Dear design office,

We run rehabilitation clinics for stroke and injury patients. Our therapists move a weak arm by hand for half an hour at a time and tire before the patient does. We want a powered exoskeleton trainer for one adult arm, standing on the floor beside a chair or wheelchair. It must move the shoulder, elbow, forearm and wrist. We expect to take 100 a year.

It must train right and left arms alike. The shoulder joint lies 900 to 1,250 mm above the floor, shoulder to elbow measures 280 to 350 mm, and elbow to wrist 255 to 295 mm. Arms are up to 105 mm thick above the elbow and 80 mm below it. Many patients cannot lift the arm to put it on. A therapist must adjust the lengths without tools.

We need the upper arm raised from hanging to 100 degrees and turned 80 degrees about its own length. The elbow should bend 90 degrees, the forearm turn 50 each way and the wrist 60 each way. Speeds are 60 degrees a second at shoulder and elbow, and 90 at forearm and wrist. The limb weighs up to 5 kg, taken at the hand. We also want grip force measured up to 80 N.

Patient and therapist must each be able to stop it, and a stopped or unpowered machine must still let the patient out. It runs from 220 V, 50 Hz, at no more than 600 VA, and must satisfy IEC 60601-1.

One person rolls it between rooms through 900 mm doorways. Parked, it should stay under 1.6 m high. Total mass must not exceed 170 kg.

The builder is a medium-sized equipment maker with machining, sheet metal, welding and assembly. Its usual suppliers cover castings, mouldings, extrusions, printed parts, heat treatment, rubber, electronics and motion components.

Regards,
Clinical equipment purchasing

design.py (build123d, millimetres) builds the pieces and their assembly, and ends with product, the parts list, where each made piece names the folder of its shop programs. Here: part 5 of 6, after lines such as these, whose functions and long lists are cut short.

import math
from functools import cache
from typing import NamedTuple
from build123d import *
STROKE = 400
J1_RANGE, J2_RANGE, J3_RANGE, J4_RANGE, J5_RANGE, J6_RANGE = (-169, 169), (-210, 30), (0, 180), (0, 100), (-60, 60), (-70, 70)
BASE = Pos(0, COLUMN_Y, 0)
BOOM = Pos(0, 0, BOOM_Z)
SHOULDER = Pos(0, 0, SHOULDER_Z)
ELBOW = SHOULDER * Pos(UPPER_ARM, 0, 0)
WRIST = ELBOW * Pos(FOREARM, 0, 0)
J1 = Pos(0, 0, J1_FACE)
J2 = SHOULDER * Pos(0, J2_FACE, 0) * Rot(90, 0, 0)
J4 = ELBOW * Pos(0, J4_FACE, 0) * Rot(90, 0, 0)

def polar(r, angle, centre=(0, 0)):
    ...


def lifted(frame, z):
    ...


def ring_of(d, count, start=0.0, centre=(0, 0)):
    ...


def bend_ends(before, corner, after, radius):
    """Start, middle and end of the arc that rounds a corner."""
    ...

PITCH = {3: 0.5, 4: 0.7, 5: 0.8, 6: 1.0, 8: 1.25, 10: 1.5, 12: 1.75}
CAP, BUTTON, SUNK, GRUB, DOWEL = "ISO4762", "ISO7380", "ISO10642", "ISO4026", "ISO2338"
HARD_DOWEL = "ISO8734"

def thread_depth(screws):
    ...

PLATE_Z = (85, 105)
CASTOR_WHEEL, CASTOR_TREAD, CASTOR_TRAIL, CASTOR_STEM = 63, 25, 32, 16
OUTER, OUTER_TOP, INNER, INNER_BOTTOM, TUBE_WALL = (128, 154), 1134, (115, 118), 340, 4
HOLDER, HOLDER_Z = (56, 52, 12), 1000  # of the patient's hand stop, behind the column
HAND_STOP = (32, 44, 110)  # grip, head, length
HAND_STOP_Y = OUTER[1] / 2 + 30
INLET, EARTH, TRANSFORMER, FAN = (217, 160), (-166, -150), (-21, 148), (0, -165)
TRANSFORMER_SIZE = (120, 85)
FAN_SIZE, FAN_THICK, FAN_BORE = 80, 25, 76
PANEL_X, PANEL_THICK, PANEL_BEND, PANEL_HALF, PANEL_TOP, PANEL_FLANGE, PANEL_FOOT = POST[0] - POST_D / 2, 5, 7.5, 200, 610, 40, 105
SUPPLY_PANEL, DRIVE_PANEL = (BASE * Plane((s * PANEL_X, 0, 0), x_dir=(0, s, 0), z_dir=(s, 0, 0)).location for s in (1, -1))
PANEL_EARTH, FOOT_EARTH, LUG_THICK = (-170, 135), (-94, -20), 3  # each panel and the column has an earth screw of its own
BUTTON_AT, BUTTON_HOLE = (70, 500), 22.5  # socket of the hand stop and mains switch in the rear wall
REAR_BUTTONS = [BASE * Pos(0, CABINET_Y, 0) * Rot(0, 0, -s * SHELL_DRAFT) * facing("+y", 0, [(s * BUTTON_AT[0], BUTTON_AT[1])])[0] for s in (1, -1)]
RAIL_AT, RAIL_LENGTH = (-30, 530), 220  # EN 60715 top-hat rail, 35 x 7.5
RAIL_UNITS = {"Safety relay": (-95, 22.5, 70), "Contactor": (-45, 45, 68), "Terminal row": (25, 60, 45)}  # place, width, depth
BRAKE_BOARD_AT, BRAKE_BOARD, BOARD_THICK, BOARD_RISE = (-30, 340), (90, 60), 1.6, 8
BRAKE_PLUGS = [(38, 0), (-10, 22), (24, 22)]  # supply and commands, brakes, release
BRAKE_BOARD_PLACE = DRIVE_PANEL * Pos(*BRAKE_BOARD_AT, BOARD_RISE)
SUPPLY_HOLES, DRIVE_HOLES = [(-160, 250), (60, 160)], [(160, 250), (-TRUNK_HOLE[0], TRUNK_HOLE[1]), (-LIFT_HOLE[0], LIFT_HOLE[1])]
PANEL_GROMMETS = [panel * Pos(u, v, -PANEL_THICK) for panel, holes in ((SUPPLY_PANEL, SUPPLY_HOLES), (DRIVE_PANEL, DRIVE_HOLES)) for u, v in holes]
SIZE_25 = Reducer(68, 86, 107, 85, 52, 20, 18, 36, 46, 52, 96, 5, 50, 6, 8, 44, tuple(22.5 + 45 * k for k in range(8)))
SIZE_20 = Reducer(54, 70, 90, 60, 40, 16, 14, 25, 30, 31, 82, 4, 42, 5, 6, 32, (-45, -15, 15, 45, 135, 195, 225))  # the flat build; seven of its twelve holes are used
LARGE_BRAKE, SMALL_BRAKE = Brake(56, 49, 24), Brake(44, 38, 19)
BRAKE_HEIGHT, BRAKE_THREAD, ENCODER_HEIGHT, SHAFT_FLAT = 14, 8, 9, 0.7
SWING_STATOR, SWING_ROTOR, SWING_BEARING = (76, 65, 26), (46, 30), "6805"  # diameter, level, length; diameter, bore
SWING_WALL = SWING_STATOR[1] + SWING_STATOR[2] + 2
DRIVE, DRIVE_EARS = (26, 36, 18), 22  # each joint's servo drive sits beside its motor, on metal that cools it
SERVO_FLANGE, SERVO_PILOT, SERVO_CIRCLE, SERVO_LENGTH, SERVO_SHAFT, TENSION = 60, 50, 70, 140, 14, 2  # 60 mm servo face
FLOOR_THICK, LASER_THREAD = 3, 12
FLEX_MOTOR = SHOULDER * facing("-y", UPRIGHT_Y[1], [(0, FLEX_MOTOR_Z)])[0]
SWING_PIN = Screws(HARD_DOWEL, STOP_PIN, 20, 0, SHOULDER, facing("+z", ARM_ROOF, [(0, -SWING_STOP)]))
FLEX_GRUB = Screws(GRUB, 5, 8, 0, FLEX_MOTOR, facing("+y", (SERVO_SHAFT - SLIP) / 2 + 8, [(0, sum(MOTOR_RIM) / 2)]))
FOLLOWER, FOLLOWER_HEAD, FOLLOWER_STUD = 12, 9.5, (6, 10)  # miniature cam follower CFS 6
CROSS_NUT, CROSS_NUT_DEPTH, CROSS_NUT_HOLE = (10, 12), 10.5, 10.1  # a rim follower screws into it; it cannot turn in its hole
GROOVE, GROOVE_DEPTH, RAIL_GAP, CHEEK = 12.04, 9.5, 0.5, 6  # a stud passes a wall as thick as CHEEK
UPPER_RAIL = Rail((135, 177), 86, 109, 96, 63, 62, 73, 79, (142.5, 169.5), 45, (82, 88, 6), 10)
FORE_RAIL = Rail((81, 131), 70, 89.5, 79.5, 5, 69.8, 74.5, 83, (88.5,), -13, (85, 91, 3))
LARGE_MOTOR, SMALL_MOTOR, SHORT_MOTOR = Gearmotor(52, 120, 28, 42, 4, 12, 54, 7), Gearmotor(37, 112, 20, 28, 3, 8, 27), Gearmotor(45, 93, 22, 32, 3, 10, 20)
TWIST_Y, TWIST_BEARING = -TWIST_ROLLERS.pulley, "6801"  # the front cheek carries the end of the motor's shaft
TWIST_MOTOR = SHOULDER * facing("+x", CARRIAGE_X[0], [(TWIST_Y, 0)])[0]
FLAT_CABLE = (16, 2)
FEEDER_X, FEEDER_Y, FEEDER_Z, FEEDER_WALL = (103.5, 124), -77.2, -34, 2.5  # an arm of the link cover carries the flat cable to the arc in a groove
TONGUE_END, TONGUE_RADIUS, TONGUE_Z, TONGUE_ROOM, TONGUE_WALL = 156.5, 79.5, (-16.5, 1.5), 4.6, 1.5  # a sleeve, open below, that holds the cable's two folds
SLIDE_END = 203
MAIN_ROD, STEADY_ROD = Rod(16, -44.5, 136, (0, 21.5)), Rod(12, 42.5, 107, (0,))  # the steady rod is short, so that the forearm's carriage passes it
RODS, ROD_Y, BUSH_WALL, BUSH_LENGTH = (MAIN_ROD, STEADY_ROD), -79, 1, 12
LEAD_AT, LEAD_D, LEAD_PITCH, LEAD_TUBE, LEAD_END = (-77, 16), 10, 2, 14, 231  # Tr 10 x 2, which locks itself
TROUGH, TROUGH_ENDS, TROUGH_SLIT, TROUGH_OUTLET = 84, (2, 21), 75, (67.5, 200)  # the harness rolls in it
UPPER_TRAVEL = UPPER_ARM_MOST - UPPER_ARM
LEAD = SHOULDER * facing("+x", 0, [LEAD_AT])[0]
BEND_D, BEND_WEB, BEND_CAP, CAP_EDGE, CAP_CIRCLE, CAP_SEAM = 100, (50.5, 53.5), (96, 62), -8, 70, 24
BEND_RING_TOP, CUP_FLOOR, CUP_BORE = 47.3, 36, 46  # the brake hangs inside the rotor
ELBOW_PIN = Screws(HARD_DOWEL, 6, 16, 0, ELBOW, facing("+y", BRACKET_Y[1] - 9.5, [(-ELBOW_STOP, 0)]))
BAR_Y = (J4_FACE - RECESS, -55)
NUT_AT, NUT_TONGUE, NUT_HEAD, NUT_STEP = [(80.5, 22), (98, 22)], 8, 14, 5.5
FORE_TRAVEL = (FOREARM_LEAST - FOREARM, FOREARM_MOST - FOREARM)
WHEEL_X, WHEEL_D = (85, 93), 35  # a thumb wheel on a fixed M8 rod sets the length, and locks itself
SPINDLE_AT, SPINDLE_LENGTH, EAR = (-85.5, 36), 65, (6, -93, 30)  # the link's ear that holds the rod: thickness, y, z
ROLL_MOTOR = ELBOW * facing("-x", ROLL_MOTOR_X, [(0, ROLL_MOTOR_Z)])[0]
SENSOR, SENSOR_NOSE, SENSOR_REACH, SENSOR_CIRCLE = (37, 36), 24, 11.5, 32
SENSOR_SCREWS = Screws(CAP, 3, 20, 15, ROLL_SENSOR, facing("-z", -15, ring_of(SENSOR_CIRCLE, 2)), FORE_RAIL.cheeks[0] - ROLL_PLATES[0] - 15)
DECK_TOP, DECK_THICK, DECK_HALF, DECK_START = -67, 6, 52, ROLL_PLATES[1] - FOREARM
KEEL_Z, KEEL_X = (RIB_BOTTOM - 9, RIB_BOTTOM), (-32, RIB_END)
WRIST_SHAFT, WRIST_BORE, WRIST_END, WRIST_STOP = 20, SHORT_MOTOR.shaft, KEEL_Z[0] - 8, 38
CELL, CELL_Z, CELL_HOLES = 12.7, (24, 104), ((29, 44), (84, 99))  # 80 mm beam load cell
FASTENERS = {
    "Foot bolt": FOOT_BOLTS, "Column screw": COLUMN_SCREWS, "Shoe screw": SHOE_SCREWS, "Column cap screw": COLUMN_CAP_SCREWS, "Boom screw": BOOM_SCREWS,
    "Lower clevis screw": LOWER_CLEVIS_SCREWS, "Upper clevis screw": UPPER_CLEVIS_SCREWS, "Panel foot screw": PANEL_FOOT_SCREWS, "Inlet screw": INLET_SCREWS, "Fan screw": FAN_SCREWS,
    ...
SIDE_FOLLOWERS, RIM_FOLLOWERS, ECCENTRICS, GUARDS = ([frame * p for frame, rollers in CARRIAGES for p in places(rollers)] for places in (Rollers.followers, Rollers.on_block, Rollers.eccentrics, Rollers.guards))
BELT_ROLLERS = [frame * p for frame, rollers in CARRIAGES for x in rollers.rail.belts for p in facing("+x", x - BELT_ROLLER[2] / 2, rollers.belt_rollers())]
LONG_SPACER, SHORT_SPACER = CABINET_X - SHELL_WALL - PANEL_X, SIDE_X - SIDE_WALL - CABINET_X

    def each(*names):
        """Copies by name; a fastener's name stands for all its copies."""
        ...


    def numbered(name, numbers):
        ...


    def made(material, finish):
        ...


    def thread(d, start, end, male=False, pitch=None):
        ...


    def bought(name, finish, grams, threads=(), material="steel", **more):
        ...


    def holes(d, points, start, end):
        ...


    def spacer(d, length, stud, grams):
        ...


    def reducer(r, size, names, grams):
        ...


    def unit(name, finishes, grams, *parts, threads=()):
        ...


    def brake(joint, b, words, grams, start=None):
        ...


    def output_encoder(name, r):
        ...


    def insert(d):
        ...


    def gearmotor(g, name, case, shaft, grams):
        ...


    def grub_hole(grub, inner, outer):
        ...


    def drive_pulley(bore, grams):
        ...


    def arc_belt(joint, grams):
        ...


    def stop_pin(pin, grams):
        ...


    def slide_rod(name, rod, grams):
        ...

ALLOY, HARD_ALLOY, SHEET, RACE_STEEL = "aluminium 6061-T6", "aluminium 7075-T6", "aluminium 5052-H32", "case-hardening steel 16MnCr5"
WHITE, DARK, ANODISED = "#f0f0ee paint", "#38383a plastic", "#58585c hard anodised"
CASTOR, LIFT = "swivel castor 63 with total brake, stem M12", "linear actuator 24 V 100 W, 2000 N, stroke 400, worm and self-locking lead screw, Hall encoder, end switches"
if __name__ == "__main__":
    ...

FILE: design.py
    LEAD_SET, STUD = "lead screw Tr 10 x 2 in its bronze tube nut, stroke 70", [thread(FOLLOWER_STUD[0], (0, 0, -CHEEK), (0, 0, -FOLLOWER_STUD[1]), True)]
    SERVO = "servo motor 60 mm flange, 48 V 400 W, 1.27 N m, with brake 1.5 N m and absolute encoder"
    pieces = {
        "Base plate": made("mild steel S235", "#dcdcdc paint"), "Column foot": made(ALLOY, "aluminium"), "Outer tube": made("aluminium 6063-T6", "aluminium"), "Inner tube": made("aluminium 6063-T6", "aluminium"),
        "Guide shoe": made("acetal (POM)", "black plastic"), "Column cap": made("acetal (POM)", "black plastic"), "Clevis": made(ALLOY, "aluminium"), "Stop holder": made("acetal (POM)", "black plastic"),
        "Supply panel": made(SHEET, "aluminium"), "Drive panel": made(SHEET, "aluminium"), "Right shell": made("ABS V0", DARK), "Left shell": made("ABS V0", DARK), "Side panel": made("ABS V0", "#e6e6e8 paint"),
        "Seam joiner": made(SHEET, "aluminium"), "Push handle": made("stainless steel 304", "stainless steel"), "Rosette": made(ALLOY, "aluminium"), "Brake board": made("FR4", "green plastic"), "Grip board": made("FR4", "green plastic"),
        "Boom": made(ALLOY, "aluminium"), "Boom lid": made(SHEET, "aluminium"), "Cable hood": made("PA12", "#c8c9cb paint"),
        "J1 adapter": made(ALLOY, "polished aluminium"), "J1 housing": made(ALLOY, "polished aluminium"), "J1 cap": made(ALLOY, "polished aluminium"), "J1 rotor shaft": made("stainless steel 303", "stainless steel"),
        "J1 cable tube": made(ALLOY, "aluminium"), "J2 cable tube": made(ALLOY, "aluminium"), "J4 cable tube": made(ALLOY, "aluminium"),
        "Shoulder arm": made(ALLOY, "aluminium"), "Arm floor": made(SHEET, "aluminium"), "Upright": made(ALLOY, "aluminium"), "Belt cover": made(ALLOY, "aluminium"), "Hub cap": made(ALLOY, "aluminium"),
        "J2 stop": made(ALLOY, "aluminium"), "J2 hub pulley": made(HARD_ALLOY, ANODISED), "J2 brake plate": made(ALLOY, "aluminium"), "J6 motor plate": made(ALLOY, "aluminium"),
        "Motor hood": made("PA12", "#c8c9cb paint"), "Upper arm link": made(ALLOY, WHITE), "Link pad": made("rubber EPDM", "black rubber"), "Link cover": made("PA12", WHITE),
        "Rear cheek": made(HARD_ALLOY, WHITE), "Front cheek": made(HARD_ALLOY, WHITE), "J3 carriage block": made(ALLOY, WHITE),
        "Upper arm arc": made(RACE_STEEL, "blackened steel"), "Arc stop": made(ALLOY, WHITE), "Upper arm cuff": made("PA12", WHITE), "Slide block": made(HARD_ALLOY, WHITE),
        "Elbow bracket": made(HARD_ALLOY, WHITE), "J4 housing": made(ALLOY, WHITE), "J4 cap": made(ALLOY, WHITE), "J4 rotor shaft": made("stainless steel 303", "stainless steel"), "Elbow duct": made("PA12", WHITE),
        "Forearm link": made(HARD_ALLOY, "aluminium"), "Slot nut": made("brass C360", "brass"), "Clamp block": made(ALLOY, WHITE), "Forearm arc": made(RACE_STEEL, "blackened steel"),
        "Rear plate": made(ALLOY, WHITE), "Front plate": made(ALLOY, WHITE), "J5 carriage block": made(ALLOY, WHITE), "Rubber pad": made("rubber EPDM", "black rubber"),
        "Forearm stop": made(ALLOY, WHITE), "Cuff shield": made(SHEET, WHITE), "Deck": made(ALLOY, WHITE), "Keel": made(ALLOY, "aluminium"),
        "Forearm housing": made("resin", WHITE), "Forearm cuff": made("PA12", WHITE), "Wrist shaft": made(HARD_ALLOY, "polished aluminium"), "Crank": made(ALLOY, "aluminium"),
        "Grip post": made(ALLOY, "polished aluminium"), "Grip bar": made(ALLOY, "aluminium"),
    }
    for name, piece in pieces.items():
        piece["folder"] = name.lower().replace(" ", "_")
    pieces["Wrist shaft"]["threads"] = [thread(WRIST_SHAFT, (0, 0, WRIST_END), (0, 0, KEEL_Z[0] - 0.5), True, 1)]
    pieces |= {name: {"bought": f"{s.kind} {'' if s.kind == DOWEL else 'M'}{s.d}x{s.length}"} for name, s in FASTENERS.items() if s.kind != HARD_DOWEL}
    pieces |= {
        "Castor mount": bought(CASTOR, "blackened steel", 160, [thread(12, (0, 0, PLATE_Z[0]), (0, 0, PLATE_Z[0] + CASTOR_STEM), True)]),
        "Castor fork": bought(CASTOR, "#3c3c3e plastic", 230, material="PA6-GF30"), "Castor wheel": bought(CASTOR, "#48484a plastic", 90, material="PA6"),
        "Lift actuator": bought(LIFT, "grey plastic", 2600), "Lift rod": bought(LIFT, "stainless steel", 900),
        "Clevis pin": bought("shoulder screw ISO 7379, 10 x 30, M8", "blackened steel", 33, [thread(8, (0, 0, -30.2), (0, 0, -43), True)]),
        "Column grommet": bought("rubber grommet 22 / 18 for a 4 mm wall", "black rubber", 2, material="rubber"), "Panel grommet": bought("rubber grommet 22 / 18 for a 5 mm wall", "black rubber", 2, material="rubber"),
        "Motor supply": bought("enclosed medical power supply 220 V to 48 V, 400 W", "aluminium", 1250), "Logic supply": bought("enclosed medical power supply 220 V to 24 V, 150 W", "aluminium", 480),
        "Servo drive": bought("joint servo drive 48 V, 10 A, 30 A peak, EtherCAT in and out, two encoders, safe torque off, dynamic brake, latched plugs", "dark grey paint", 45, material="aluminium"),
        "Battery unit": bought("24 V back-up supply with charger and battery, 2 Ah", "dark grey paint", 1500), "Controller": bought("real-time controller 24 V 12 W, EtherCAT, wireless LAN", "dark grey paint", 400),
        "Shunt regulator": bought("shunt regulator 48 V, 100 W for 10 s, 25 W lasting", "aluminium", 130), "Bonding lug": bought("ring terminal M5 with toothed washer", "zinc steel", 1.5),
        "Lift driver": bought("actuator driver 24 V 5 A", "grey plastic", 120), "Socket strip": bought("harness socket strip, keyed plugs, 20 A", "grey plastic", 260),
        "Mounting rail": bought("top-hat rail EN 60715, 35 x 7.5", "zinc steel", 80), "Safety relay": bought("two-channel safety relay 24 V", "yellow plastic", 190, material="PA6"),
        "Contactor": bought("DC contactor 48 V 25 A, coil 24 V", "grey plastic", 320, material="PA6"), "Terminal row": bought("fused terminal row, 20 A", "grey plastic", 120, material="PA6"),
        "Shoe sleeve": bought("steel distance sleeve 9 / 6.4 x 12", "zinc steel", 3), "Press nut": {"bought": "CLINCH M6"},
        "Board spacer": spacer(3, BOARD_RISE, 5, 2), "Long spacer": spacer(5, LONG_SPACER, 6, 38), "Short spacer": spacer(5, SHORT_SPACER, 10, 14),
        "Transformer": bought("toroidal isolating transformer 220 V 600 VA with thermal fuse", "black plastic", 5200), "Fan": bought("fan 80 mm, 24 V 2 W, with finger guard", "black plastic", 90, material="PBT-GF30 V0"),
        "Mains inlet": bought("IEC 60320 C14 inlet with fuses 4 A and mains filter", "#c4c4c6 plastic", 90), "Earth lug": bought("ring terminal M6 with toothed washer", "brass", 2, material="brass"),
        "Emergency stop button": bought("emergency stop button 22 mm, two opening contacts", "red plastic", 45, [thread(22, (0, 0, 0), (0, 0, -12), True, 1.5)], "PC"),
        "Hand stop": bought("hand-held emergency stop, two opening contacts, with 3 m of coiled cord", "red plastic", 190, material="PC"),
        "Hand stop socket": bought("four-pole panel socket 22 mm with its locking plug", "black plastic", 35, [thread(22, (0, 0, 0), (0, 0, -14), True, 1.5)], "PA6"),
        "Mains switch": bought("two-pole rotary mains switch 22 mm, 250 V 10 A", "black plastic", 45, [thread(22, (0, 0, 0), (0, 0, -14), True, 1.5)], "PC"),
        "Switch nut": bought("panel nut M22 x 1.5", "black plastic", 2, [thread(22, (0, 0, 0), (0, 0, -5), False, 1.5)], "PA6"),
        "Tube plug": bought("rubber plug for tube 32 x 3", "black rubber", 4, material="rubber"), "Blanking plug": bought("rubber blanking plug 20", "grey rubber", 2, material="rubber"),
        "Handle sleeve": bought("foam handle sleeve for tube 32", "black foam", 25, material="foam"),
        **reducer(SIZE_25, 25, ("Shoulder reducer case", "Shoulder reducer output", "Shoulder wave generator"), (820, 480, 200)),
        **reducer(SIZE_20, "20, flat", ("Elbow reducer case", "Elbow reducer output", "Elbow wave generator"), (400, 220, 110)),
        **output_encoder("Shoulder", SIZE_25), **output_encoder("Elbow", SIZE_20),
        **unit("frameless servo motor 76 mm, 48 V 200 W, 1.0 N m", ("copper", "steel"), (330, 110), "J1 stator", "J1 rotor"),
        **unit("frameless servo motor 74 x 14 mm, 48 V 100 W, 0.6 N m", ("copper", "steel"), (170, 40), "J4 stator", "J4 rotor"),
        **brake("J1", LARGE_BRAKE, "7 W, 1.2 N m", 160), **brake("J2", LARGE_BRAKE, "7 W, 1.2 N m, tapped", 160, 30), **brake("J4", SMALL_BRAKE, "5 W, 0.6 N m, tapped", 90, 0),
        "J1 encoder": bought("absolute encoder head 56 mm, 17 bit, BiSS", "green plastic", 20, material="FR4"), "J4 encoder": bought("absolute encoder head 55 mm, flat, 17 bit, BiSS", "green plastic", 5, material="FR4"),
        "J1 motor encoder ring": bought("magnetic ring 33 on a hub with set screw", "blackened steel", 15, [thread(3, (LARGE_BRAKE.shaft / 2 + 4.5, 0, 4), (LARGE_BRAKE.shaft / 2 - SHAFT_FLAT, 0, 4))]),
        "J4 motor encoder ring": bought("magnetic ring 55 / 49", "blackened steel", 8),
        "J1 bearing inner ring": {"bought": f"BEARING {SWING_BEARING}"}, "J1 bearing outer ring": {"bought": f"BEARING {SWING_BEARING}"},
        "Alignment laser": bought("cross-line laser module 24 V, class 1, M12", "blackened steel", 12, [thread(LASER_THREAD, (0, 0, 0), (0, 0, 7), True, 1)]),
        "Side change button": bought("lit push button 22 mm, 24 V", "#a5d8b5 plastic", 25, [thread(22, (0, 0, 0), (0, 0, -16), True, 1.5)]),
        "Brake release button": bought("mushroom push button 16 mm, hold to run, two closing contacts, 24 V 3 A", "black plastic", 14, [thread(16, (0, 0, 0), (0, 0, -14), True, 1.5)], "PC"),
        "Release button nut": bought("panel nut M16 x 1.5", "black plastic", 1, [thread(16, (0, 0, 0), (0, 0, -5), False, 1.5)], "PA6"),
        "Laser switch": bought("snap-in rocker switch 36 x 20, 24 V", "#4a4a4c plastic", 10, material="PA6"),
        "J1 stop pin": stop_pin(SWING_PIN, 8), "J4 stop pin": stop_pin(ELBOW_PIN, 3.5),
        "Elbow buffer": bought("urethane rubber buffer sleeve 10 x 6 for a pin of 6, 90 Shore A", "#d0d0d0 rubber", 1, material="rubber"),
        "J2 servo motor": bought(SERVO, "blackened steel", 1350, holes(5, ring_of(SERVO_CIRCLE, 4, 45), 0, -12)), "J2 motor shaft": bought(SERVO, "steel", 350),
        "J2 motor pulley": bought("timing pulley HTD 5M, 24 teeth, with three flanges for two belts of 9, bore 14 with keyway", "aluminium", 58, grub_hole(FLEX_GRUB, SERVO_SHAFT / 2, 17), "aluminium"),
        "J2 belt": bought("toothed belt HTD 400-5M-9", "black rubber", 13, material="rubber"),
        "Cam follower": bought("miniature cam follower CFS 6 V, full complement, 12 x 7, stud M6 x 10, a hexagon socket at each end", "steel", 9, STUD), "Follower nut": {"bought": "ISO4035 M6"},
        "Cross nut": bought("steel cross dowel nut M6, 10 x 12, slotted", "zinc steel", 5, [thread(FOLLOWER_STUD[0], (0, 0, CROSS_NUT[0] / 2), (0, 0, -CROSS_NUT[0] / 2))]),
        "Belt roller": bought("yoke roller NATR 8 PP, 8 x 24 x 15", "steel", 41), "J3 pulley": drive_pulley(LARGE_MOTOR.shaft, 19), "J5 pulley": drive_pulley(SMALL_MOTOR.shaft, 22), **arc_belt("J3", (26, 3)), **arc_belt("J5", (22, 5)),
        "J3 bearing inner ring": {"bought": f"BEARING {TWIST_BEARING}"}, "J3 bearing outer ring": {"bought": f"BEARING {TWIST_BEARING}"},
        "Harness clip": bought("cable saddle for 5.5 mm, one screw M3", "black plastic", 2, material="PA6"),
        "Eccentric follower": bought("miniature cam follower CFS 6 V with eccentric collar 8, a hexagon socket at each end", "steel", 10, STUD),
        "Groove guard": bought("push-in urethane rubber bumper 11.4 x 8.5, 90 Shore A", "black rubber", 1, material="rubber"),
        **gearmotor(LARGE_MOTOR, "servo gearmotor 48 V 100 W, planetary, 5.4 N m at its long output shaft, with brake and batteryless multi-turn absolute encoder", "J3 servo gearmotor", "J3 motor shaft", (850, 173)),
        **gearmotor(SMALL_MOTOR, "servo motor 48 V 50 W with brake 24 V 3 W, batteryless multi-turn absolute encoder and planetary gearbox 27:1 for 400 N radial load", "Small servo gearmotor", "Small motor shaft", (410, 50)),
        **gearmotor(SHORT_MOTOR, "flat servo motor 48 V 50 W with brake 24 V 3 W, batteryless multi-turn absolute encoder and planetary gearbox 81:1", "J6 servo gearmotor", "J6 motor shaft", (470, 50)),
        "Upper arm liner": bought("foam cuff liner, upper arm", "grey foam", 8, material="foam"), "Forearm liner": bought("foam cuff liner, forearm", "grey foam", 10, material="foam"),
        "Upper arm strap": bought("hook-and-loop webbing strap 25, upper arm", "grey cloth", 8, material="webbing", flexible=True), "Forearm strap": bought("hook-and-loop webbing strap 25, forearm", "grey cloth", 8, material="webbing", flexible=True),
        "Length screw": bought(LEAD_SET, "steel", 74), "Length nut": bought(LEAD_SET, "brass", 45, [thread(8, (0, 0, LEAD_END), (0, 0, LEAD_END + 7), True)], "bronze"),
        "Length knob": bought("fluted knob 28, bore 10, cross-drilled", "aluminium", 24, material="aluminium"), "Length rod": {"bought": f"ROD M8x{SPINDLE_LENGTH}"},
        "Thumb wheel": bought("fluted thumb wheel 35 x 8, M8", "black plastic", 12, [thread(8, (0, 0, 0), (0, 0, WHEEL_X[1] - WHEEL_X[0]))], "acetal (POM)"),
        **slide_rod("Main", MAIN_ROD, 215), **slide_rod("Steady", STEADY_ROD, 95),
        "Cuff insert": insert(4), "Housing insert": insert(3),
        "Encoder magnet": {"bought": "MAGNET 8x2"},  # magnetised across its diameter
        "J5 encoder": bought("batteryless multi-turn magnetic absolute encoder 37 mm, 5 V", "#c4c4c6 paint", 60, holes(3, ring_of(SENSOR_CIRCLE, 2), 0, thread_depth(SENSOR_SCREWS)), "aluminium"),
        "Wrist bearing inner ring": {"bought": "BEARING 6804"}, "Wrist bearing outer ring": {"bought": "BEARING 6804"},
        "Wrist lock nut": bought("shaft lock nut KM4, M20 x 1", "steel", 19, [thread(WRIST_SHAFT, (0, 0, 0), (0, 0, -6), False, 1)]),
        "Load cell": bought("beam load cell 10 kg, 80 x 12.7 x 12.7", "aluminium", 29, [thread(4, (-CELL / 2, 0, z), (CELL / 2, 0, z)) for pair in CELL_HOLES for z in pair], "aluminium"),
        "Grip sleeve": bought("closed-cell foam rubber grip sleeve 45 x 155, bore 37", "black rubber", 25, material="foam rubber"),
    }

    def parts(joint, *names):
        return each(*(f"{joint} {n}" for n in names))

    def motor_parts(joint, *more):
        return parts(joint, "rotor shaft", "shaft screw", "rotor", "brake disc", "motor encoder ring", *more)

    def housing_parts(joint, *more):
        return parts(joint, "housing", "cap", "stator", "brake", "encoder", "flange screw", "brake screw", "cap screw", "drive screw", *more)

    def roller_parts(k, eccentrics, belt_rollers):
        """Of the first or the second carriage."""
        side, rim = range(4 * k + 1, 4 * k + 5), (2 * k + 1, 2 * k + 2)
        return (numbered("Cam follower", (*side, *(n + len(SIDE_FOLLOWERS) for n in rim))) + numbered("Follower nut", (*side, *(n + len(SIDE_FOLLOWERS) for n in eccentrics))) + numbered("Cross nut", rim)
                + numbered("Eccentric follower", eccentrics) + numbered("Groove guard", range(6 * k + 1, 6 * k + 7)) + numbered("Belt roller", belt_rollers))

    # The castors stand braked, as part of the base; they roll and swivel when released
    bodies = {
        "base": each("Base plate"),
        "boom": each("Inner tube", "Blanking plug", "Guide shoe", "Shoe screw", "Clevis-2", "Clevis pin-2", "Upper clevis screw", "Lift rod", "Boom", "Boom screw", "Boom lid", "Lid screw", "Cable hood", "Cable hood screw", *numbered("Shoe sleeve", range(1, 5)),
                     "Servo drive-1", "Emergency stop button", "Switch nut-4", "Shoulder reducer case-1", "Shoulder output reader-1", "J1 adapter", "J1 housing screw") + housing_parts("J1", "bearing outer ring"),
        "J1 rotor": motor_parts("J1", "bearing inner ring", "ring screw") + each("Shoulder wave generator-1"),
        "shoulder": each("Shoulder reducer output-1", "J1 cable tube", "Shoulder output ring-1", "Shoulder arm", "J1 output screw", "J1 stop pin", "Arm floor", "Arm floor screw", "Alignment laser", "Upright", "Corner screw", "Corner dowel",
                         "Belt cover", "Belt cover screw", "Hub cap", "Hub cap screw", "Motor hood", "Motor hood screw", "Side change button", "Switch nut-3", "Brake release button", "Release button nut", "Laser switch", "J2 stop", "J2 stop screw", "Rubber pad-1", "Rubber pad-2", "J2 servo motor", "J2 motor screw",
                         "J2 belt-1", "J2 belt-2", "Shoulder reducer case-2", "J2 flange screw", "Shoulder output reader-2", "Servo drive-2", "J2 drive screw", "J2 brake", "J2 brake screw", "J2 brake plate", "Brake plate screw"),
        "J2 input": each("Shoulder wave generator-2", "J2 hub pulley", "J2 pulley screw", "J2 brake disc"),
        "J2 rotor": each("J2 motor shaft", "J2 motor pulley", "J2 set screw"),
        "upper arm": each("Shoulder reducer output-2", "J2 cable tube", "Upper arm link", "J2 output screw", "Link pad", "Link cover", "Link cover screw", "Shoulder output ring-2", "Servo drive-3", "J3 drive screw", "Rear cheek", "Front cheek",
                          "J3 carriage block", "Carriage screw", "Rear cheek screw", "Front cheek screw", "Cheek dowel", "J3 servo gearmotor", "J3 motor screw", "J3 bearing outer ring", "J3 roller axle", "J3 belt loop-1", "J3 belt loop-2")
        + roller_parts(0, range(1, 5), range(1, 5)),
        "J3 pulley": each("J3 motor shaft", "J3 pulley-1", "J3 pulley-2", "J3 set screw", "J3 bearing inner ring"),
        "upper arc": each("Upper arm arc", "Arc stop-1", "Arc stop-2", "Arc stop screw", "J3 belt-1", "J3 belt-2", "J3 tension screw", "Upper arm cuff", "Upper cuff screw", "Upper arm liner", "Upper arm strap", "Slide block", "Slide block screw",
                          "Slide block dowel", "Main rod", "Steady rod", "Main rod screw", "Steady rod screw") + numbered("Cuff insert", range(1, 4)),
        "length knob": each("Length screw", "Length knob", "Knob pin"),
        "elbow": each("Elbow bracket", "Length nut", "J4 stop pin", "Elbow buffer", "Elbow reducer case", "Elbow output reader", "Elbow duct", "Servo drive-4", "Main bush-1", "Main bush-2", "Steady bush") + housing_parts("J4"),
        "J4 rotor": motor_parts("J4") + each("Elbow wave generator"),
        "forearm": each("Elbow reducer output", "J4 cable tube", "Elbow output ring", "Forearm link", "J4 output screw", "Length rod"),
        "forearm arc": each("Clamp block", "Slot nut", "Slot nut screw", "Clamp block screw", "Clamp block dowel", "Forearm arc", "Forearm stop", "Forearm stop screw", "J5 belt", "J5 tension screw", "Cuff shield", "Shield screw"),
        "thumb wheel": each("Thumb wheel"),
        "forearm carriage": each("J5 carriage block", "Rear plate", "Front plate", "Rear plate screw", "Front plate screw", "Plate dowel", "J5 roller axle", "J5 belt loop", "Rubber pad-3", "Small servo gearmotor", "J6 servo gearmotor", "J5 motor screw",
                                 "J6 motor screw", "J6 motor plate", "Motor plate screw", "J5 encoder", "J5 encoder screw", "Deck", "Deck screw", "Keel", "Keel screw", "Keel dowel", "Servo drive-5", "Servo drive-6", "J5 drive screw",
                                 "J6 drive screw", "Forearm housing", "Housing screw", "Forearm cuff", "Forearm cuff screw", "Forearm liner", "Forearm strap", "Grip board", "Grip board screw", "Wrist bearing outer ring-1",
                                 "Wrist bearing outer ring-2", "Harness clip", "Clip screw") + roller_parts(1, (5, 6), (5, 6)) + numbered("Housing insert", range(1, 5)),
        "J5 pulley": each("Small motor shaft-1", "J5 pulley", "J5 set screw", "Encoder magnet"),
        "hand": each("Wrist shaft", "Wrist bearing inner ring-1", "Wrist bearing inner ring-2", "J6 motor shaft", "Wrist lock nut", "J6 stop pin", "Crank", "Crank screw", "Grip post", "Grip post screw", "Load cell",
                     "Load cell screw", "Grip bar", "Grip bar screw", "Grip sleeve"),
    }

    X, Y, Z, REAR, FRONT, BELOW = [1, 0, 0], [0, 1, 0], [0, 0, 1], [-1, 0, 0], [0, -1, 0], [0, 0, -1]

    def hinge(name, on, moves, frame, axis, limits=None):
        return {"name": name, "type": "hinge", "on": on, "moves": moves, "at": list(frame.position), "axis": axis, **({"range": list(limits)} if limits else {})}

    def slide(name, on, moves, frame, axis, limits, **more):
        return {"name": name, "type": "slide", "on": on, "moves": moves, "at": list(frame.position), "axis": axis, "range": list(limits), **more}

    joints = [
        slide("lift", "base", "boom", lifted(BASE, OUTER_TOP), Z, (0, STROKE)),
        hinge("shoulder swing", "boom", "shoulder", J1, Z, J1_RANGE), hinge("J1 rotor", "boom", "J1 rotor", lifted(J1, SWING_WALL), Z),
        hinge("shoulder flexion", "shoulder", "upper arm", J2, FRONT, J2_RANGE), hinge("J2 input", "shoulder", "J2 input", lifted(J2, SIZE_25.back), FRONT), hinge("J2 rotor", "shoulder", "J2 rotor", FLEX_MOTOR, FRONT),
        hinge("shoulder rotation", "upper arm", "upper arc", SHOULDER * Pos(UPPER_RAIL.middle, 0, 0), REAR, J3_RANGE), hinge("J3 pulley", "upper arm", "J3 pulley", TWIST_MOTOR, REAR),
        slide("upper arm length", "upper arc", "elbow", SHOULDER * Pos(SLIDE_END, ROD_Y, 0), X, (0, UPPER_TRAVEL), holds_by=each("Length screw", "Length nut")),
        hinge("length knob", "upper arc", "length knob", lifted(LEAD, UPPER_RAIL.x[0]), X),
        hinge("elbow", "elbow", "forearm", J4, FRONT, J4_RANGE), hinge("J4 rotor", "elbow", "J4 rotor", lifted(J4, CUP_FLOOR), FRONT),
        slide("forearm length", "forearm", "forearm arc", ELBOW * Pos(NUT_AT[0][0], sum(BAR_Y) / 2, NUT_AT[0][1]), X, FORE_TRAVEL, holds_by=each("Thumb wheel", "Length rod")),
        hinge("thumb wheel", "forearm arc", "thumb wheel", ELBOW * Pos(WHEEL_X[0], *SPINDLE_AT), X),
        hinge("forearm rotation", "forearm arc", "forearm carriage", ELBOW * Pos(FORE_RAIL.middle, 0, 0), X, J5_RANGE),
        hinge("J5 pulley", "forearm carriage", "J5 pulley", ROLL_MOTOR, X),
        hinge("wrist", "forearm carriage", "hand", lifted(WRIST, DECK_TOP), Z, J6_RANGE),
    ]
    couples = [
        {"follows": "J1 rotor", "drive": "shoulder swing", "ratio": -100, "between": each("Shoulder wave generator-1", "Shoulder reducer output-1"), "unit": True},
        {"follows": "J2 input", "drive": "shoulder flexion", "ratio": -100, "between": each("Shoulder wave generator-2", "Shoulder reducer output-2"), "unit": True},
        {"follows": "J2 rotor", "drive": "J2 input", "between": each("J2 motor pulley", "J2 hub pulley"), "belt": "J2 belt-1"},
        {"follows": "J3 pulley", "drive": "shoulder rotation", "between": each("J3 pulley", "J3 belt"), "belt": "J3 belt loop-1"},
        {"follows": "J4 rotor", "drive": "elbow", "ratio": -100, "between": each("Elbow wave generator", "Elbow reducer output"), "unit": True},
        {"follows": "J5 pulley", "drive": "forearm rotation", "between": each("J5 pulley", "J5 belt"), "belt": "J5 belt loop-1"},
        {"follows": "length knob", "drive": "upper arm length", "ratio": -360 / LEAD_PITCH, "between": each("Length screw", "Length nut"), "unit": True},
        {"follows": "thumb wheel", "drive": "forearm length", "ratio": 360 / PITCH[8], "between": each("Thumb wheel", "Length rod")},
    ]
    drives = [
        {"joint": "lift", "by": each("Lift actuator", "Lift rod"), "rated": 2000, "peak": 2000, "speed": 15, "brake": True},
        {"joint": "shoulder swing", "by": each("J1 stator", "J1 rotor"), "rated": 60, "peak": 150, "speed": 60, "brake": True},
        {"joint": "shoulder flexion", "by": each("J2 servo motor", "J2 motor shaft"), "rated": 87, "peak": 157, "speed": 60, "brake": True},
        {"joint": "shoulder rotation", "by": each("J3 servo gearmotor", "J3 motor shaft"), "rated": 40, "peak": 80, "speed": 60, "brake": True},
        {"joint": "elbow", "by": each("J4 stator", "J4 rotor"), "rated": 40, "peak": 70, "speed": 60, "brake": True},
        {"joint": "forearm rotation", "by": each("Small servo gearmotor-1", "Small motor shaft-1"), "rated": 14, "peak": 25, "speed": 90, "brake": True},  # the drive's current limit spares the belt
        {"joint": "wrist", "by": each("J6 servo gearmotor", "J6 motor shaft"), "rated": 8, "peak": 12, "speed": 90, "brake": True},
    ]
    # The controller keeps each hinge in its range, and the arm off the column and cabinet; pins and pads stop the hinges just beyond
    # It narrows the ranges to the chosen side and the patient, and trips when a joint's current or its two encoders disagree with the plan
    # No limit depends on the two lengths, which are set by hand: the links clear each other at every setting, and the room that the grip takes over all settings stays 120 mm from boom and shoulder arm
    #   (J2 + J4 at most 65 degrees while the elbow bends upward)
    # On a left arm the elbow's drive lies inboard: the upper arm then stays 40 degrees or more from hanging, which keeps the drive clear of the trunk
    stops = [
        {"joint": "lift", "at": 0, "between": each("Lift rod", "Lift actuator")}, {"joint": "lift", "at": STROKE, "between": each("Lift rod", "Lift actuator")},
        {"joint": "upper arm length", "at": 0, "between": each("Elbow bracket", "Slide block")}, {"joint": "upper arm length", "at": UPPER_TRAVEL, "between": each("Length nut", "Length screw")},
        *({"joint": "forearm length", "at": end, "between": each("Slot nut", "Forearm link")} for end in FORE_TRAVEL),
    ]

    def joined(how, host, *names):
        return [[copy, each(host)[0], how] for copy in each(*names)]

    def motor_joins(joint, output):
        n = lambda name: f"{joint} {name}"
        return [*joined("glue", n("housing"), n("stator")), *joined("glue", n("rotor shaft"), n("rotor")), *joined("glue", output, n("cable tube"))]

    def encoder_joins(name, k):
        return [*joined("glue", f"{name} reducer output-{k}", f"{name} output ring-{k}"), *joined("glue", f"{name} reducer case-{k}", f"{name} output reader-{k}")]

    # Round seats are bonded with retaining compound. The liners hang on self-adhesive hook tape and come off for washing
    joins = [
        *motor_joins("J1", "Shoulder reducer output-1"), *motor_joins("J4", "Elbow reducer output"), *joined("glue", "Shoulder reducer output-2", "J2 cable tube"),
        *encoder_joins("Shoulder", 1), *encoder_joins("Shoulder", 2), *encoder_joins("Elbow", 1), *joined("press", "J1 rotor shaft", "J1 bearing inner ring"), *joined("glue", "J1 housing", "J1 bearing outer ring"),
        *joined("glue", "J4 rotor shaft", "J4 motor encoder ring"), *joined("glue", "J4 housing", "J4 encoder"), *joined("rests", "Stop holder", "Hand stop"),
        *[join for k, host in enumerate(("Rear cheek", "Front cheek", "J3 carriage block", "Rear plate", "Front plate", "J5 carriage block")) for join in joined("press", host, *numbered("Groove guard", (2 * k + 1, 2 * k + 2)))],
        *joined("snap", "Outer tube", "Column grommet-1", "Column grommet-2"), *joined("snap", "Supply panel", *numbered("Panel grommet", range(1, len(SUPPLY_HOLES) + 1))),
        *joined("snap", "Drive panel", *numbered("Panel grommet", range(len(SUPPLY_HOLES) + 1, len(PANEL_GROMMETS) + 1))), *joined("snap", "Mounting rail", *RAIL_UNITS), *joined("snap", "Belt cover", "Laser switch"),
        *joined("press", "Push handle", "Handle sleeve", "Tube plug-1", "Tube plug-2"), *joined("press", "Inner tube", "Blanking plug-1"), *joined("press", "Outer tube", "Blanking plug-2"),
        *joined("glue", "Grip post", "Grip sleeve"), *joined("glue", "Upper arm link", "Link pad"), *joined("glue", "J5 carriage block", "Rubber pad-3"),
        *joined("glue", "J2 stop", "Rubber pad-1", "Rubber pad-2"), *joined("press", "Elbow bracket", "J4 stop pin"), *joined("press", "J4 stop pin", "Elbow buffer"),
        *joined("glue", "Upper arm cuff", "Upper arm liner"), *joined("glue", "Forearm cuff", "Forearm liner"), *joined("glue", "Small motor shaft-1", "Encoder magnet"),
        *joined("glue", "Upper arm cuff", *numbered("Cuff insert", range(1, 4))),
        *joined("glue", "Forearm housing", *numbered("Housing insert", range(1, 5))),
        *joined("press", "Shoulder arm", "J1 stop pin"), *joined("press", "Upright", "Corner dowel"), *joined("press", "J3 carriage block", "Cheek dowel", "J3 roller axle"), *joined("press", "Slide block", "Slide block dowel"),
        *joined("press", "Forearm arc", "Clamp block dowel"), *joined("press", "J5 carriage block", "Plate dowel", "J5 roller axle"), *joined("press", "Deck", "Keel dowel"), *joined("glue", "Deck", "Wrist bearing outer ring-1"),
        *joined("press", "Supply panel", "Press nut-1", "Press nut-2"), *joined("press", "Drive panel", "Press nut-3", "Press nut-4"), *joined("clamp", "Slide block", "Main rod", "Steady rod"),
        *joined("press", "Elbow bracket", "Main bush-1", "Main bush-2", "Steady bush"), *joined("press", "Length screw", "Knob pin"),
        *[[f"Belt roller-{k + 1}", f"{'J3' if k < 4 else 'J5'} roller axle-{k % 2 + 1}", "press"] for k in range(len(BELT_ROLLERS))],
        *joined("glue", "Front cheek", "J3 bearing outer ring"), *joined("glue", "J3 motor shaft", "J3 bearing inner ring"),
        *joined("glue", "Keel", "Wrist bearing outer ring-2"), *joined("press", "Wrist shaft", "J6 stop pin", "Wrist bearing inner ring-1"),
    ]

    # ------------------------------------------------------------ order of assembly
    def put(way, travel, *names):
        return {"put": [c for n in names for c in ([n] if n[0] == "@" else each(n))], "from": list(way), "travel": travel}

    def first(*names):
        return {"put": each(*names)}

    def drive_in(*names, more=2):
        """Steps that bring fasteners in along their own axes."""
        steps = {}
        for name in names:
            screws = FASTENERS[name]
            for copy, place in zip(each(name), screws.seats):
                way = tuple(round(v, 4) + 0.0 for v in (screws.frame * place).z_axis.direction)
                steps.setdefault((name, way), put(way, screws.length + screws.sink + more))["put"].append(copy)
        return list(steps.values())

    def group(name, way, travel, *steps):
        return [{"group": name, "steps": list(steps)}, put(way, travel, "@" + name)]

    def followers(*numbers, name="Cam follower", places=SIDE_FOLLOWERS, nuts=0):
        """Each from the rail's side, and then its nut."""
        ways = [(k, places[k - 1].z_axis.direction) for k in numbers]
        return [step for k, way in ways for step in (put(way, 12, f"{name}-{k}"), put(-way, 5, f"Follower nut-{k + nuts}"))]

    def eccentrics(*numbers):
        return followers(*numbers, name="Eccentric follower", places=ECCENTRICS, nuts=len(SIDE_FOLLOWERS))

    def rim_followers(*numbers):
        """Each is screwed into its cross nut by the socket in its head, while the carriage is still empty."""
        return [put(X, 35, *numbered("Cross nut", numbers)), *(put(RIM_FOLLOWERS[k - 1].z_axis.direction, 12, f"Cam follower-{k + len(SIDE_FOLLOWERS)}") for k in numbers)]

    def belt(joint, k=1):
        """Slack, it is looped over its pulley and laid in from the side."""
        return {"put": [f"{joint} belt-{k}", f"{joint} belt loop-{k}"], "in_place": "threaded"}

    def guards(*numbers):
        return [put(GUARDS[k - 1].z_axis.direction, 7, f"Groove guard-{k}") for k in numbers]

    def reducer_steps(name, k, way, travel, nose, *more):
        return group(f"{name} reducer {k}", way, travel, first(*(f"{name} {part}-{k}" for part in ("reducer case", "reducer output", "wave generator"))), put(nose, 8, f"{name} output ring-{k}"), put(nose, 8, f"{name} output reader-{k}"), *more)

    def shell_steps(side, way, switch, nut, turn):
        rear = list(turn.z_axis.direction)
        return group(side + " cover", way, 260, first(side + " shell"), put(rear, 45, switch), put([-v for v in rear], 45, nut))

    # Screws in metal, the followers' nuts, the length rod and the wrist nut get medium thread lock; earth screws, adjusting screws and those through ABS stay dry
    # Each length of harness is threaded and plugged before its cover goes on
    order = [
        first("Base plate"),
        *group("column", Z, 30, first("Column foot"), put(Z, 10, "Clevis-1"), *drive_in("Lower clevis screw"), put(Z, 40, "Lift actuator", "Lift rod"), put(FRONT, 45, "Clevis pin-1"),
               *group("tubes", Z, 1110, first("Inner tube"), put(BELOW, 10, "Guide shoe"), put(BELOW, 25, *numbered("Shoe sleeve", range(1, 5))), *drive_in("Shoe screw"), put(BELOW, 830, "Outer tube"), put(Z, 130, "Column cap"), *drive_in("Column cap screw"),
                      put(REAR, 10, "Column grommet-1", "Column grommet-2")), *drive_in("Column screw")),
        *drive_in("Foot bolt"), *[put(BELOW, 20, f"Castor mount-{k}", f"Castor fork-{k}", f"Castor wheel-{k}") for k in range(1, 5)],
        put(FRONT, 10, "Blanking plug-2"),
        *group("right panel", Z, 20, first("Supply panel"), put(REAR, 10, "Press nut-1", "Press nut-2")), *group("left panel", Z, 20, first("Drive panel"), put(X, 10, "Press nut-3", "Press nut-4")),
        *drive_in("Panel foot screw"), put(Z, 20, "Transformer", "Fan", "Earth lug", "Bonding lug-3"), put(X, 10, "Bonding lug-1"), put(REAR, 10, "Bonding lug-2"), put(BELOW, 10, "Mains inlet"),
        *drive_in("Transformer screw", "Fan screw", "Earth screw", "Bonding screw", "Inlet screw"),
        put(X, 20, "Motor supply", "Logic supply", "Mounting rail", *numbered("Long spacer", range(1, 5)), *numbered("Panel grommet", range(1, len(SUPPLY_HOLES) + 1))),
        *drive_in("Motor supply screw", "Logic supply screw", "Mounting rail screw"), put(X, 20, *RAIL_UNITS),
        put(REAR, 20, "Battery unit", "Controller", "Lift driver", "Shunt regulator", "Socket strip", *numbered("Board spacer", range(1, 5)), *numbered("Long spacer", range(5, 9)),
            *numbered("Panel grommet", range(len(SUPPLY_HOLES) + 1, len(PANEL_GROMMETS) + 1))),
        put(REAR, 20, "Brake board"), *drive_in("Battery screw", "Controller screw", "Lift driver screw", "Shunt screw", "Socket strip screw", "Brake board screw"),

        *group("boom", Z, 50, first("Boom"), put(BELOW, 10, "Clevis-2"), *drive_in("Upper clevis screw"), put(Z, 40, "Servo drive-1"), *drive_in("J1 drive screw"),
               # the shaft is held by its neck in the press's split anvil; the reducer hangs free under it, and takes none of the force that seats the bearing
               *group("J1 shaft and reducer", Z, 60, first("J1 rotor shaft"), *reducer_steps("Shoulder", 1, BELOW, 90, BELOW, put(Z, 140, "J1 cable tube")), *drive_in("J1 shaft screw"), put(Z, 80, "J1 rotor"),
                      put(Z, 45, "J1 bearing inner ring", "J1 bearing outer ring")),
               put(Z, 100, "J1 adapter"), *drive_in("J1 flange screw"), *group("J1 motor housing", Z, 90, first("J1 housing"), put(BELOW, 45, "J1 stator")), *drive_in("J1 housing screw"), put(Z, 30, "J1 brake", "J1 brake disc"),
               put(Z, 15, "J1 motor encoder ring"), *drive_in("J1 ring screw"), put(Z, 15, "J1 encoder"), *drive_in("J1 brake screw"), put(Z, 45, "J1 cap"), *drive_in("J1 cap screw")),
        *drive_in("Boom screw"), put(Y, 85, "Clevis pin-2"), put(Y, 10, "Blanking plug"),
        *group("shoulder arm", BELOW, 15, first("Shoulder arm"), *drive_in("J1 stop pin")), *drive_in("J1 output screw"),
        *group("upright", BELOW, 60, first("Upright"), *drive_in("Corner dowel"), put(Y, 60, "Servo drive-2"), *drive_in("J2 drive screw"), put(FRONT, 25, "Side change button"), put(Y, 65, "Switch nut-3"),
               *reducer_steps("Shoulder", 2, Y, 12, Y), *drive_in("J2 flange screw"), put(FRONT, 120, "J2 cable tube"),
               *group("J2 stop", Y, 45, first("J2 stop"), put(BELOW, 10, "Rubber pad-1", "Rubber pad-2")), *drive_in("J2 stop screw"),
               put(FRONT, 70, "J2 hub pulley"), *drive_in("J2 pulley screw"),
               *group("J2 motor", Y, 40, first("J2 servo motor", "J2 motor shaft"), put(FRONT, 24, "J2 motor pulley"), *drive_in("J2 set screw")), *drive_in("J2 motor screw"),
               {"put": each("J2 belt-1", "J2 belt-2"), "in_place": "wound"},  # endless: they are flexed onto both pulleys while the motor stands low in its slots
               *group("J2 brake", FRONT, 40, first("J2 brake plate"), put(Y, 10, "J2 brake", "J2 brake disc"), *drive_in("J2 brake screw")), *drive_in("Brake plate screw", more=16)),
        *drive_in("Corner screw"),
        put(Y, 10, "Upper arm link"), *drive_in("J2 output screw", more=40), put(FRONT, 5, "Link pad"), put(Y, 45, "Servo drive-3"), *drive_in("J3 drive screw", more=40),
        *group("J3 carriage", X, 135, first("J3 carriage block"), *drive_in("Cheek dowel"), put(X, 30, "J3 roller axle"), put(REAR, 20, "Belt roller-1", "Belt roller-2"), *rim_followers(1, 2), *guards(5, 6), put(Y, 60, "Upper arm arc"),
               *group("rear cheek", REAR, 60, first("Rear cheek"), *followers(1, 2), *eccentrics(1, 2), *guards(1, 2), put(REAR, 60, "J3 servo gearmotor", "J3 motor shaft"), *drive_in("J3 motor screw"),
                      put(X, 50, "J3 pulley-1"), put(X, 30, "J3 pulley-2"), *drive_in("J3 set screw")),
               *drive_in("Rear cheek screw"), belt("J3", 1), belt("J3", 2), put(X, 20, "Belt roller-3", "Belt roller-4"), put(Z, 15, "Arc stop-1", "Arc stop-2"), *drive_in("Arc stop screw")),
        *drive_in("Carriage screw"),
        *group("front cheek", X, 20, first("Front cheek"), put(REAR, 10, "J3 bearing inner ring", "J3 bearing outer ring"), *followers(3, 4), *eccentrics(3, 4), *guards(3, 4)), *drive_in("Front cheek screw", "J3 tension screw"),
        *group("slide block", X, 20, first("Slide block"), put(REAR, 10, "Slide block dowel"), put(X, 40, "Main rod", "Steady rod"), *drive_in("Main rod screw", "Steady rod screw")), *drive_in("Slide block screw"),
        *group("upper cuff", REAR, 45, first("Upper arm cuff"), put(X, 10, *numbered("Cuff insert", range(1, 4)))), *drive_in("Upper cuff screw"),
        {"put": each("Link cover"), "path": [[-32, 0, 0], [0, 70, 0]]}, *drive_in("Link cover screw"),
        *group("elbow", X, 200, first("Elbow bracket"), put(REAR, 40, "Main bush-2"), put(REAR, 20, "Main bush-1", "Steady bush"), put(REAR, 40, "Length screw", "Length nut"),
               *drive_in("J4 stop pin"), put(Y, 10, "Elbow buffer"), *reducer_steps("Elbow", 1, FRONT, 30, Y), put(FRONT, 50, "J4 cable tube"),
               *group("J4 magnets", FRONT, 20, first("J4 rotor shaft"), put(FRONT, 15, "J4 rotor"), put(FRONT, 5, "J4 motor encoder ring")), *drive_in("J4 shaft screw", more=12),
               *group("J4 motor housing", FRONT, 30, first("J4 housing"), put(Y, 28, "J4 stator"), put(Y, 28, "J4 encoder"), put(Y, 28, "J4 brake", "J4 brake disc"), *drive_in("J4 brake screw")), *drive_in("J4 flange screw"),
               put(FRONT, 30, "Servo drive-4"), *drive_in("J4 drive screw"), put(FRONT, 40, "Elbow duct"), put(FRONT, 10, "J4 cap"), *drive_in("J4 cap screw"),
               put(Y, 40, "Forearm link"), *drive_in("J4 output screw")),
        put(REAR, 25, "Length knob"), *drive_in("Knob pin"),
        *group("forearm", FRONT, 42, first("J5 carriage block"), *drive_in("Plate dowel"), put(REAR, 30, "J5 roller axle"), put(FRONT, 5, "Rubber pad-3"), *rim_followers(3, 4), *guards(11, 12),
               put(X, 65, "Small servo gearmotor", "Small motor shaft"), *drive_in("J5 motor screw"), put(REAR, 25, "J5 pulley"), *drive_in("J5 set screw"), put(REAR, 5, "Encoder magnet"),
               *group("forearm arc", Z, 30, first("Forearm arc"), *drive_in("Clamp block dowel")), belt("J5"), put(REAR, 20, "Belt roller-5", "Belt roller-6"),
               put(Z, 15, "Clamp block", "Forearm stop"), *drive_in("Clamp block screw", "Forearm stop screw"),
               *group("rear plate", REAR, 20, first("Rear plate"), *followers(5, 6), *eccentrics(5), *guards(7, 8), put(REAR, 15, "J5 encoder"), *drive_in("J5 encoder screw")), *drive_in("Rear plate screw"),
               # the front plate's eccentric is set in a trial fit, for the deck then covers its nut
               *group("deck", X, 90, first("Front plate"), *followers(7, 8), *eccentrics(6), *guards(9, 10), put(X, 10, "Deck"), *drive_in("Deck screw"), put(BELOW, 15, "Keel dowel"),
                      put(Z, 10, "Wrist bearing inner ring-1", "Wrist bearing outer ring-1"), *group("wrist shaft", Z, 40, first("Wrist shaft"), put(BELOW, 15, "J6 stop pin")),
                      *group("keel", BELOW, 25, first("Keel"), put(BELOW, 10, "Wrist bearing inner ring-2", "Wrist bearing outer ring-2")), *drive_in("Keel screw"), put(BELOW, 12, "Wrist lock nut"),
                      *group("J6 motor", BELOW, 20, first("J6 servo gearmotor", "J6 motor shaft"), put(Z, 25, "J6 motor plate"), *drive_in("J6 motor screw", more=10)), *drive_in("Motor plate screw"),
                      put(BELOW, 30, "Servo drive-5", "Servo drive-6"), *drive_in("J5 drive screw", "J6 drive screw"), put(BELOW, 10, "Grip board"), *drive_in("Grip board screw")), *drive_in("Front plate screw", "J5 tension screw"),
               *group("grip", Z, 10, first("Grip post"), put(X, 30, "Load cell"), *drive_in("Load cell screw"), put(X, 15, "Grip bar"), *drive_in("Grip bar screw"), put(Z, 150, "Grip sleeve"), put(BELOW, 10, "Crank"), *drive_in("Grip post screw")),
               *drive_in("Crank screw"), put(Z, 10, "Harness clip"), *drive_in("Clip screw"), put(Z, 125, "Forearm cuff"), *drive_in("Forearm cuff screw"),
               *group("forearm housing", BELOW, 140, first("Forearm housing"), put(Z, 15, *numbered("Housing insert", range(1, 5)))), *drive_in("Housing screw")),
        put(Y, 20, "Slot nut"), *drive_in("Slot nut screw"), put(REAR, 55, "Cuff shield"), *drive_in("Shield screw"), put(Z, 40, "Thumb wheel"), put(X, SPINDLE_LENGTH + 5, "Length rod"),
        put(Z, 130, "Upper arm liner"), put(Z, 105, "Forearm liner"),
        {"put": each("Upper arm strap", "Forearm strap"), "in_place": "threaded"},
        *group("boom lid", Z, 25, first("Boom lid"), put(Z, 20, "Emergency stop button"), put(BELOW, 20, "Switch nut-4")), *drive_in("Lid screw"), put(Z, 110, "Cable hood"), *drive_in("Cable hood screw"),
        *group("arm floor", BELOW, 12, first("Arm floor"), put(BELOW, 10, "Alignment laser")), *drive_in("Arm floor screw", more=25), put(Y, 150, "Motor hood"), *drive_in("Motor hood screw", more=150),
        *group("belt cover", FRONT, 15, first("Belt cover"), put(FRONT, 20, "Hub cap", "Brake release button", "Laser switch"), put(Y, 15, "Release button nut"), *drive_in("Hub cap screw")), *drive_in("Belt cover screw"),
        put(Y, 60, "Seam joiner-1"), put(FRONT, 60, "Seam joiner-2"), *drive_in("Joiner foot screw"),
        *shell_steps("Right", X, "Hand stop socket", "Switch nut-1", REAR_BUTTONS[0]), *shell_steps("Left", REAR, "Mains switch", "Switch nut-2", REAR_BUTTONS[1]),
        put(X, 12, *numbered("Short spacer", range(1, 5))), put(REAR, 12, *numbered("Short spacer", range(5, 9))), *drive_in("Seam screw"),
        *group("handle", Z, 630, first("Push handle"), {"put": each("Handle sleeve"), "along": "Push handle-1"}, put(BELOW, 590, "Rosette-1", "Rosette-2"), put(BELOW, 15, "Tube plug-1", "Tube plug-2")), *drive_in("Post screw", "Rosette screw"),
        put(X, 40, "Side panel-1"), put(REAR, 40, "Side panel-2"), *drive_in("Side panel screw"), put(Y, 10, "Stop holder"), *drive_in("Holder screw"), put(Z, 90, "Hand stop"),
    ]

    # ------------------------------------------------------------ wiring
    def way(body, frame, *points):
        return [(body, (frame * Pos(*p)).position) for p in points]

    def around(body, frame, x, radius, sense, *angles):
        """Points on a circle about the limb's axis."""
        return [(body, (frame * Pos(x, *polar(radius, a))).position, Vector(0, *polar(sense, a + 90))) for a in angles]

    def turning(body, frame, x, radius, angle, heading):
        return [(body, (frame * Pos(x, *polar(radius, angle))).position, Vector(heading))]

    def cable(d, *ways, finish="grey rubber"):
        """Straight runs between the points, with each corner bent at 3.4 diameters; a point with a heading lies on a curve."""
        points = [p for w in ways for p in w]
        unit = lambda a, b: (b - a).normalized()
        through = [(*points[0], unit(points[0][1], points[1][1]))]
        for (_, a, *_), (body, b, *heading), (_, c, *_) in zip(points, points[1:], points[2:]):
            arriving, leaving = unit(a, b), unit(b, c)
            if heading or arriving.get_angle(leaving) < 3:
                through.append((body, b, *(heading or [leaving])))
            else:
                through += [(body, p, heading) for p, heading in zip(bend_ends(a, b, c, 3.4 * d), (arriving, (arriving + leaving).normalized(), leaving))]
        through.append((*points[-1], unit(points[-2][1], points[-1][1])))
        return {"d": d, "finish": finish, "through": [[body, [round(v, 2) for v in p], [round(v, 3) for v in heading]] for body, p, heading in through]}

    def pair(shift, *ways, d=1.5):
        """A red and a black wire side by side."""
        return [cable(d, *([(body, p + Vector(shift) * s) for body, p in w] for w in ways), finish=f"{colour} plastic") for s, colour in ((1, "red"), (-1, "black"))]

    def cabinet(*points):
        return way("base", BASE, *points)

    def supply(*points):
        return way("base", SUPPLY_PANEL, *points)

    def drive(*points):
        return way("base", DRIVE_PANEL, *points)

    def board_plug(body, place, at, rise):
        return way(body, place, (*at, BOARD_THICK), (*at, BOARD_THICK + rise))

    COIL_RADIUS, COIL_Z, COIL_STEP, COIL_POINTS = 40, 350, 16, 49  # the trunk is a coiled cord round the lift actuator, eight points a turn
    coil = [p for k in range(COIL_POINTS) for p in way("base" if k < COIL_POINTS / 2 else "boom", BASE, (*polar(COIL_RADIUS, 270 - 45 * k), COIL_Z + COIL_STEP * k))]
    (feed_u, feed_v), feeder_x, trough_x = SUPPLY_HOLES[0], FEEDER_X[0] + FEEDER_WALL + FLAT_CABLE[0] / 2 + 0.3, TONGUE_END - TONGUE_WALL - FLAT_CABLE[0] / 2 - 0.5
    fold = polar(TONGUE_RADIUS, 186)
    outlet, bend_run = polar(*TROUGH_OUTLET), BEND_WEB[1] + 3

    def swing_lead(d, start, x, *end):
        return cable(d, way("boom", BOOM, (start, 247, 27), (start, 90, 27), (x, 88, 134)), way("boom", J1, (x, 48, 140), *end))

    def elbow_lead(d, at, level, finish="grey rubber"):
        x, y = at
        return cable(d, way("elbow", J4, (-54, y, SIZE_20.seat + DRIVE[2]), (-54, y, bend_run + 1), (x, y, bend_run + 1), (x, y, level)), finish=finish)

    # Supply rails
    #   220 V, 2.7 A: inlet with fuses and filter - mains switch - isolating transformer 600 VA - terminal row - both supplies
    #   Earth: inlet - screw on the base plate - a screw on each panel and on the column's foot; a core of the trunk takes it on to boom and arm
    #   48 V, 8 A: motor supply - contactor - socket strip - the trunk's bus to six servo drives at the joints, and the shunt regulator, which takes what the sinking arm feeds back
    #   24 V, 6 A: logic supply - battery unit - fan, controller and the drives' logic; through the safety relay to brake board and lift driver; the drives feed their encoders with 5 V, and drive 6 passes its 24 V on to the grip board
    # Stop: the button on the boom and the patient's hand stop lie in series in both channels of the safety relay, which drops the contactor, the drives' safe-torque-off inputs and the 24 V of brakes and lift
    #   All six axes are then braked, and each drive shorts its motor's phases
    # Release: battery unit - brake release button - brake board's release input, wired past relay and controller; it opens the brakes after a stop or without mains, while the shorted motors let the arm sink slowly
    # The trunk has 22 cores: 48 V and return (2.5 mm2), earth, 24 V and return for the drives' logic, two of safe torque off, four of EtherCAT, four of the stop button's two channels,
    #   two of the release button, the brake board's 24 V for all coils (0.5 mm2, 1.6 A; it comes through the safety relay, or from the battery while the release is held) and four brake returns
    #   17 go on through J1, without the stop button's and return 1; 14 through J2 and the flat cable, without the release's and return 2; 13 through J4, without return 3
    # Loads; each brake coil lies between the brake board's 24 V core and the return of its output
    #   J1: drive 1 to stator, motor encoder and output reader; brake board output 1 to the brake
    #   J2: drive 2 to the servo with its encoder and to the output reader; output 2 to the servo's brake and the brake on the reducer
    #   J3: drive 3 to the gearmotor with its encoder; output 3 to its brake
    #   J4: drive 4 to the stator's three phases, motor encoder and output reader; output 3 to the brake
    #   J5, J6: drives 5 and 6 to the gearmotors with their encoders, the J5 encoder to drive 5; output 4 to both brakes
    #   Grip: the load cell's four cores to the grip board, which goes to the analogue input of drive 6
    #   Brake release button: one core from the battery unit, one back to the brake board's release plug
    #   Side change button, laser switch and laser: to the inputs and the 24 V of drive 2
    #   Lift: lift driver to the actuator, its Hall encoder and end switches
    cables = [
        cable(7, cabinet((INLET[0] - 3, INLET[1], PLATE_Z[0]), (INLET[0] - 3, INLET[1], 185), (INLET[0] - 3, 248, 185), (-BUTTON_AT[0], 248, 185), (-BUTTON_AT[0], 248, 490.5)), finish="black rubber"),
        cable(7, cabinet((-BUTTON_AT[0], 239, BUTTON_AT[1]), (-BUTTON_AT[0], 158, BUTTON_AT[1]), (-BUTTON_AT[0], 158, PLATE_Z[1] + TRANSFORMER_SIZE[1])), finish="black rubber"),
        cable(7, cabinet((TRANSFORMER[0] + TRANSFORMER_SIZE[0] / 2, TRANSFORMER[1], 138), (100, TRANSFORMER[1], 138), (100, 60, 160)), supply((*SUPPLY_HOLES[1], 72), (45, RAIL_AT[1], 72), (45, RAIL_AT[1], 45)), finish="black rubber"),
        cable(3, cabinet((INLET[0] + 6, INLET[1], PLATE_Z[0]), (INLET[0] + 6, INLET[1], 125), (INLET[0] + 6, -113, 125), (195, -113, 110), (EARTH[0], -113, 110), (EARTH[0], EARTH[1] + 6, 107)), finish="green rubber"),
        *[cable(3, cabinet(*points), finish="green rubber") for points in (
            [(EARTH[0], EARTH[1] - 6, 106.6), (EARTH[0], PANEL_EARTH[0], 106.6), (-PANEL_X - 1.6, PANEL_EARTH[0], PANEL_EARTH[1] - 5)],
            [(EARTH[0] + 6, EARTH[1], 106.8), (-135, EARTH[1], 106.8), (-105, -119, 106.8), (166, -119, 106.8), (166, PANEL_EARTH[0], 106.8), (PANEL_X + 1.6, PANEL_EARTH[0], PANEL_EARTH[1] - 5)],
            [(EARTH[0] + 4, EARTH[1] + 4.5, 107), (-140, -125, 115), (-128, FOOT_EARTH[1], 127), (FOOT_EARTH[0] - 5, FOOT_EARTH[1], 126.6)])],
        cable(6, drive((140, 185.5, 20), (140, 215, 20), (140, 280, 45), (138, 413, 45)), finish="red rubber"),
        cable(7, supply((40, 488, 16), (40, 317.5, 16)), finish="black rubber"), cable(7, supply((8, 488, 16), (8, 453.5, 16)), finish="black rubber"),
        cable(8, supply((-32, 317.5, 36), (-32, 488, 36)), finish="red rubber"),
        cable(8, supply((-56, 488, 36), (-56, 338, 36), (feed_u, 338, 36), (feed_u, feed_v + 4, 36)), drive((-feed_u, feed_v + 4, 45), (150, 413, 45)), finish="red rubber"),
        cable(5, supply((-95, 453.5, 18), (-95, 488, 18))), cable(4, supply((-95, 572, 22), (-95, 592, 22), (-45, 592, 22), (-45, 572, 22))),
        cable(4, cabinet((BUTTON_AT[0], 239, BUTTON_AT[1]), (BUTTON_AT[0], 215, BUTTON_AT[1]), (BUTTON_AT[0], 215, 622)), supply((215, 622, 38), (-95, 622, 38), (-95, 572, 38)), finish="yellow rubber"),
        cable(5, supply((-106.3, 510, 20), (feed_u - 12, 510, 20), (feed_u - 12, 300, 20), (feed_u - 3.5, feed_v - 4, 20)), drive((3.5 - feed_u, feed_v - 4, 20), (165, 305, 20))),
        cable(4, cabinet((FAN_SIZE / 2, FAN[1], 120), (120, FAN[1], 120), (120, feed_u + 4, feed_v - 4.5)), supply((feed_u + 4, feed_v - 4.5, 12), (feed_u + 4, 405, 12), (-137.5, 405, 12))),
        *[cable(6, drive((u, 470, 45), (u, 437, 45))) for u in (-30, 70)],
        cable(5, cabinet((0, HAND_STOP_Y, HOLDER_Z + 24 - HAND_STOP[2]), (0, HAND_STOP_Y, 760), (0, 350, 760), (0, 350, 660), (BUTTON_AT[0], 350, BUTTON_AT[1]), (BUTTON_AT[0], 308.5, BUTTON_AT[1])), finish="yellow rubber"),  # its coils are left off
        cable(5, board_plug("base", BRAKE_BOARD_PLACE, BRAKE_PLUGS[0], 20), drive((60, BRAKE_BOARD_AT[1] + BRAKE_PLUGS[0][1], 29.6))),
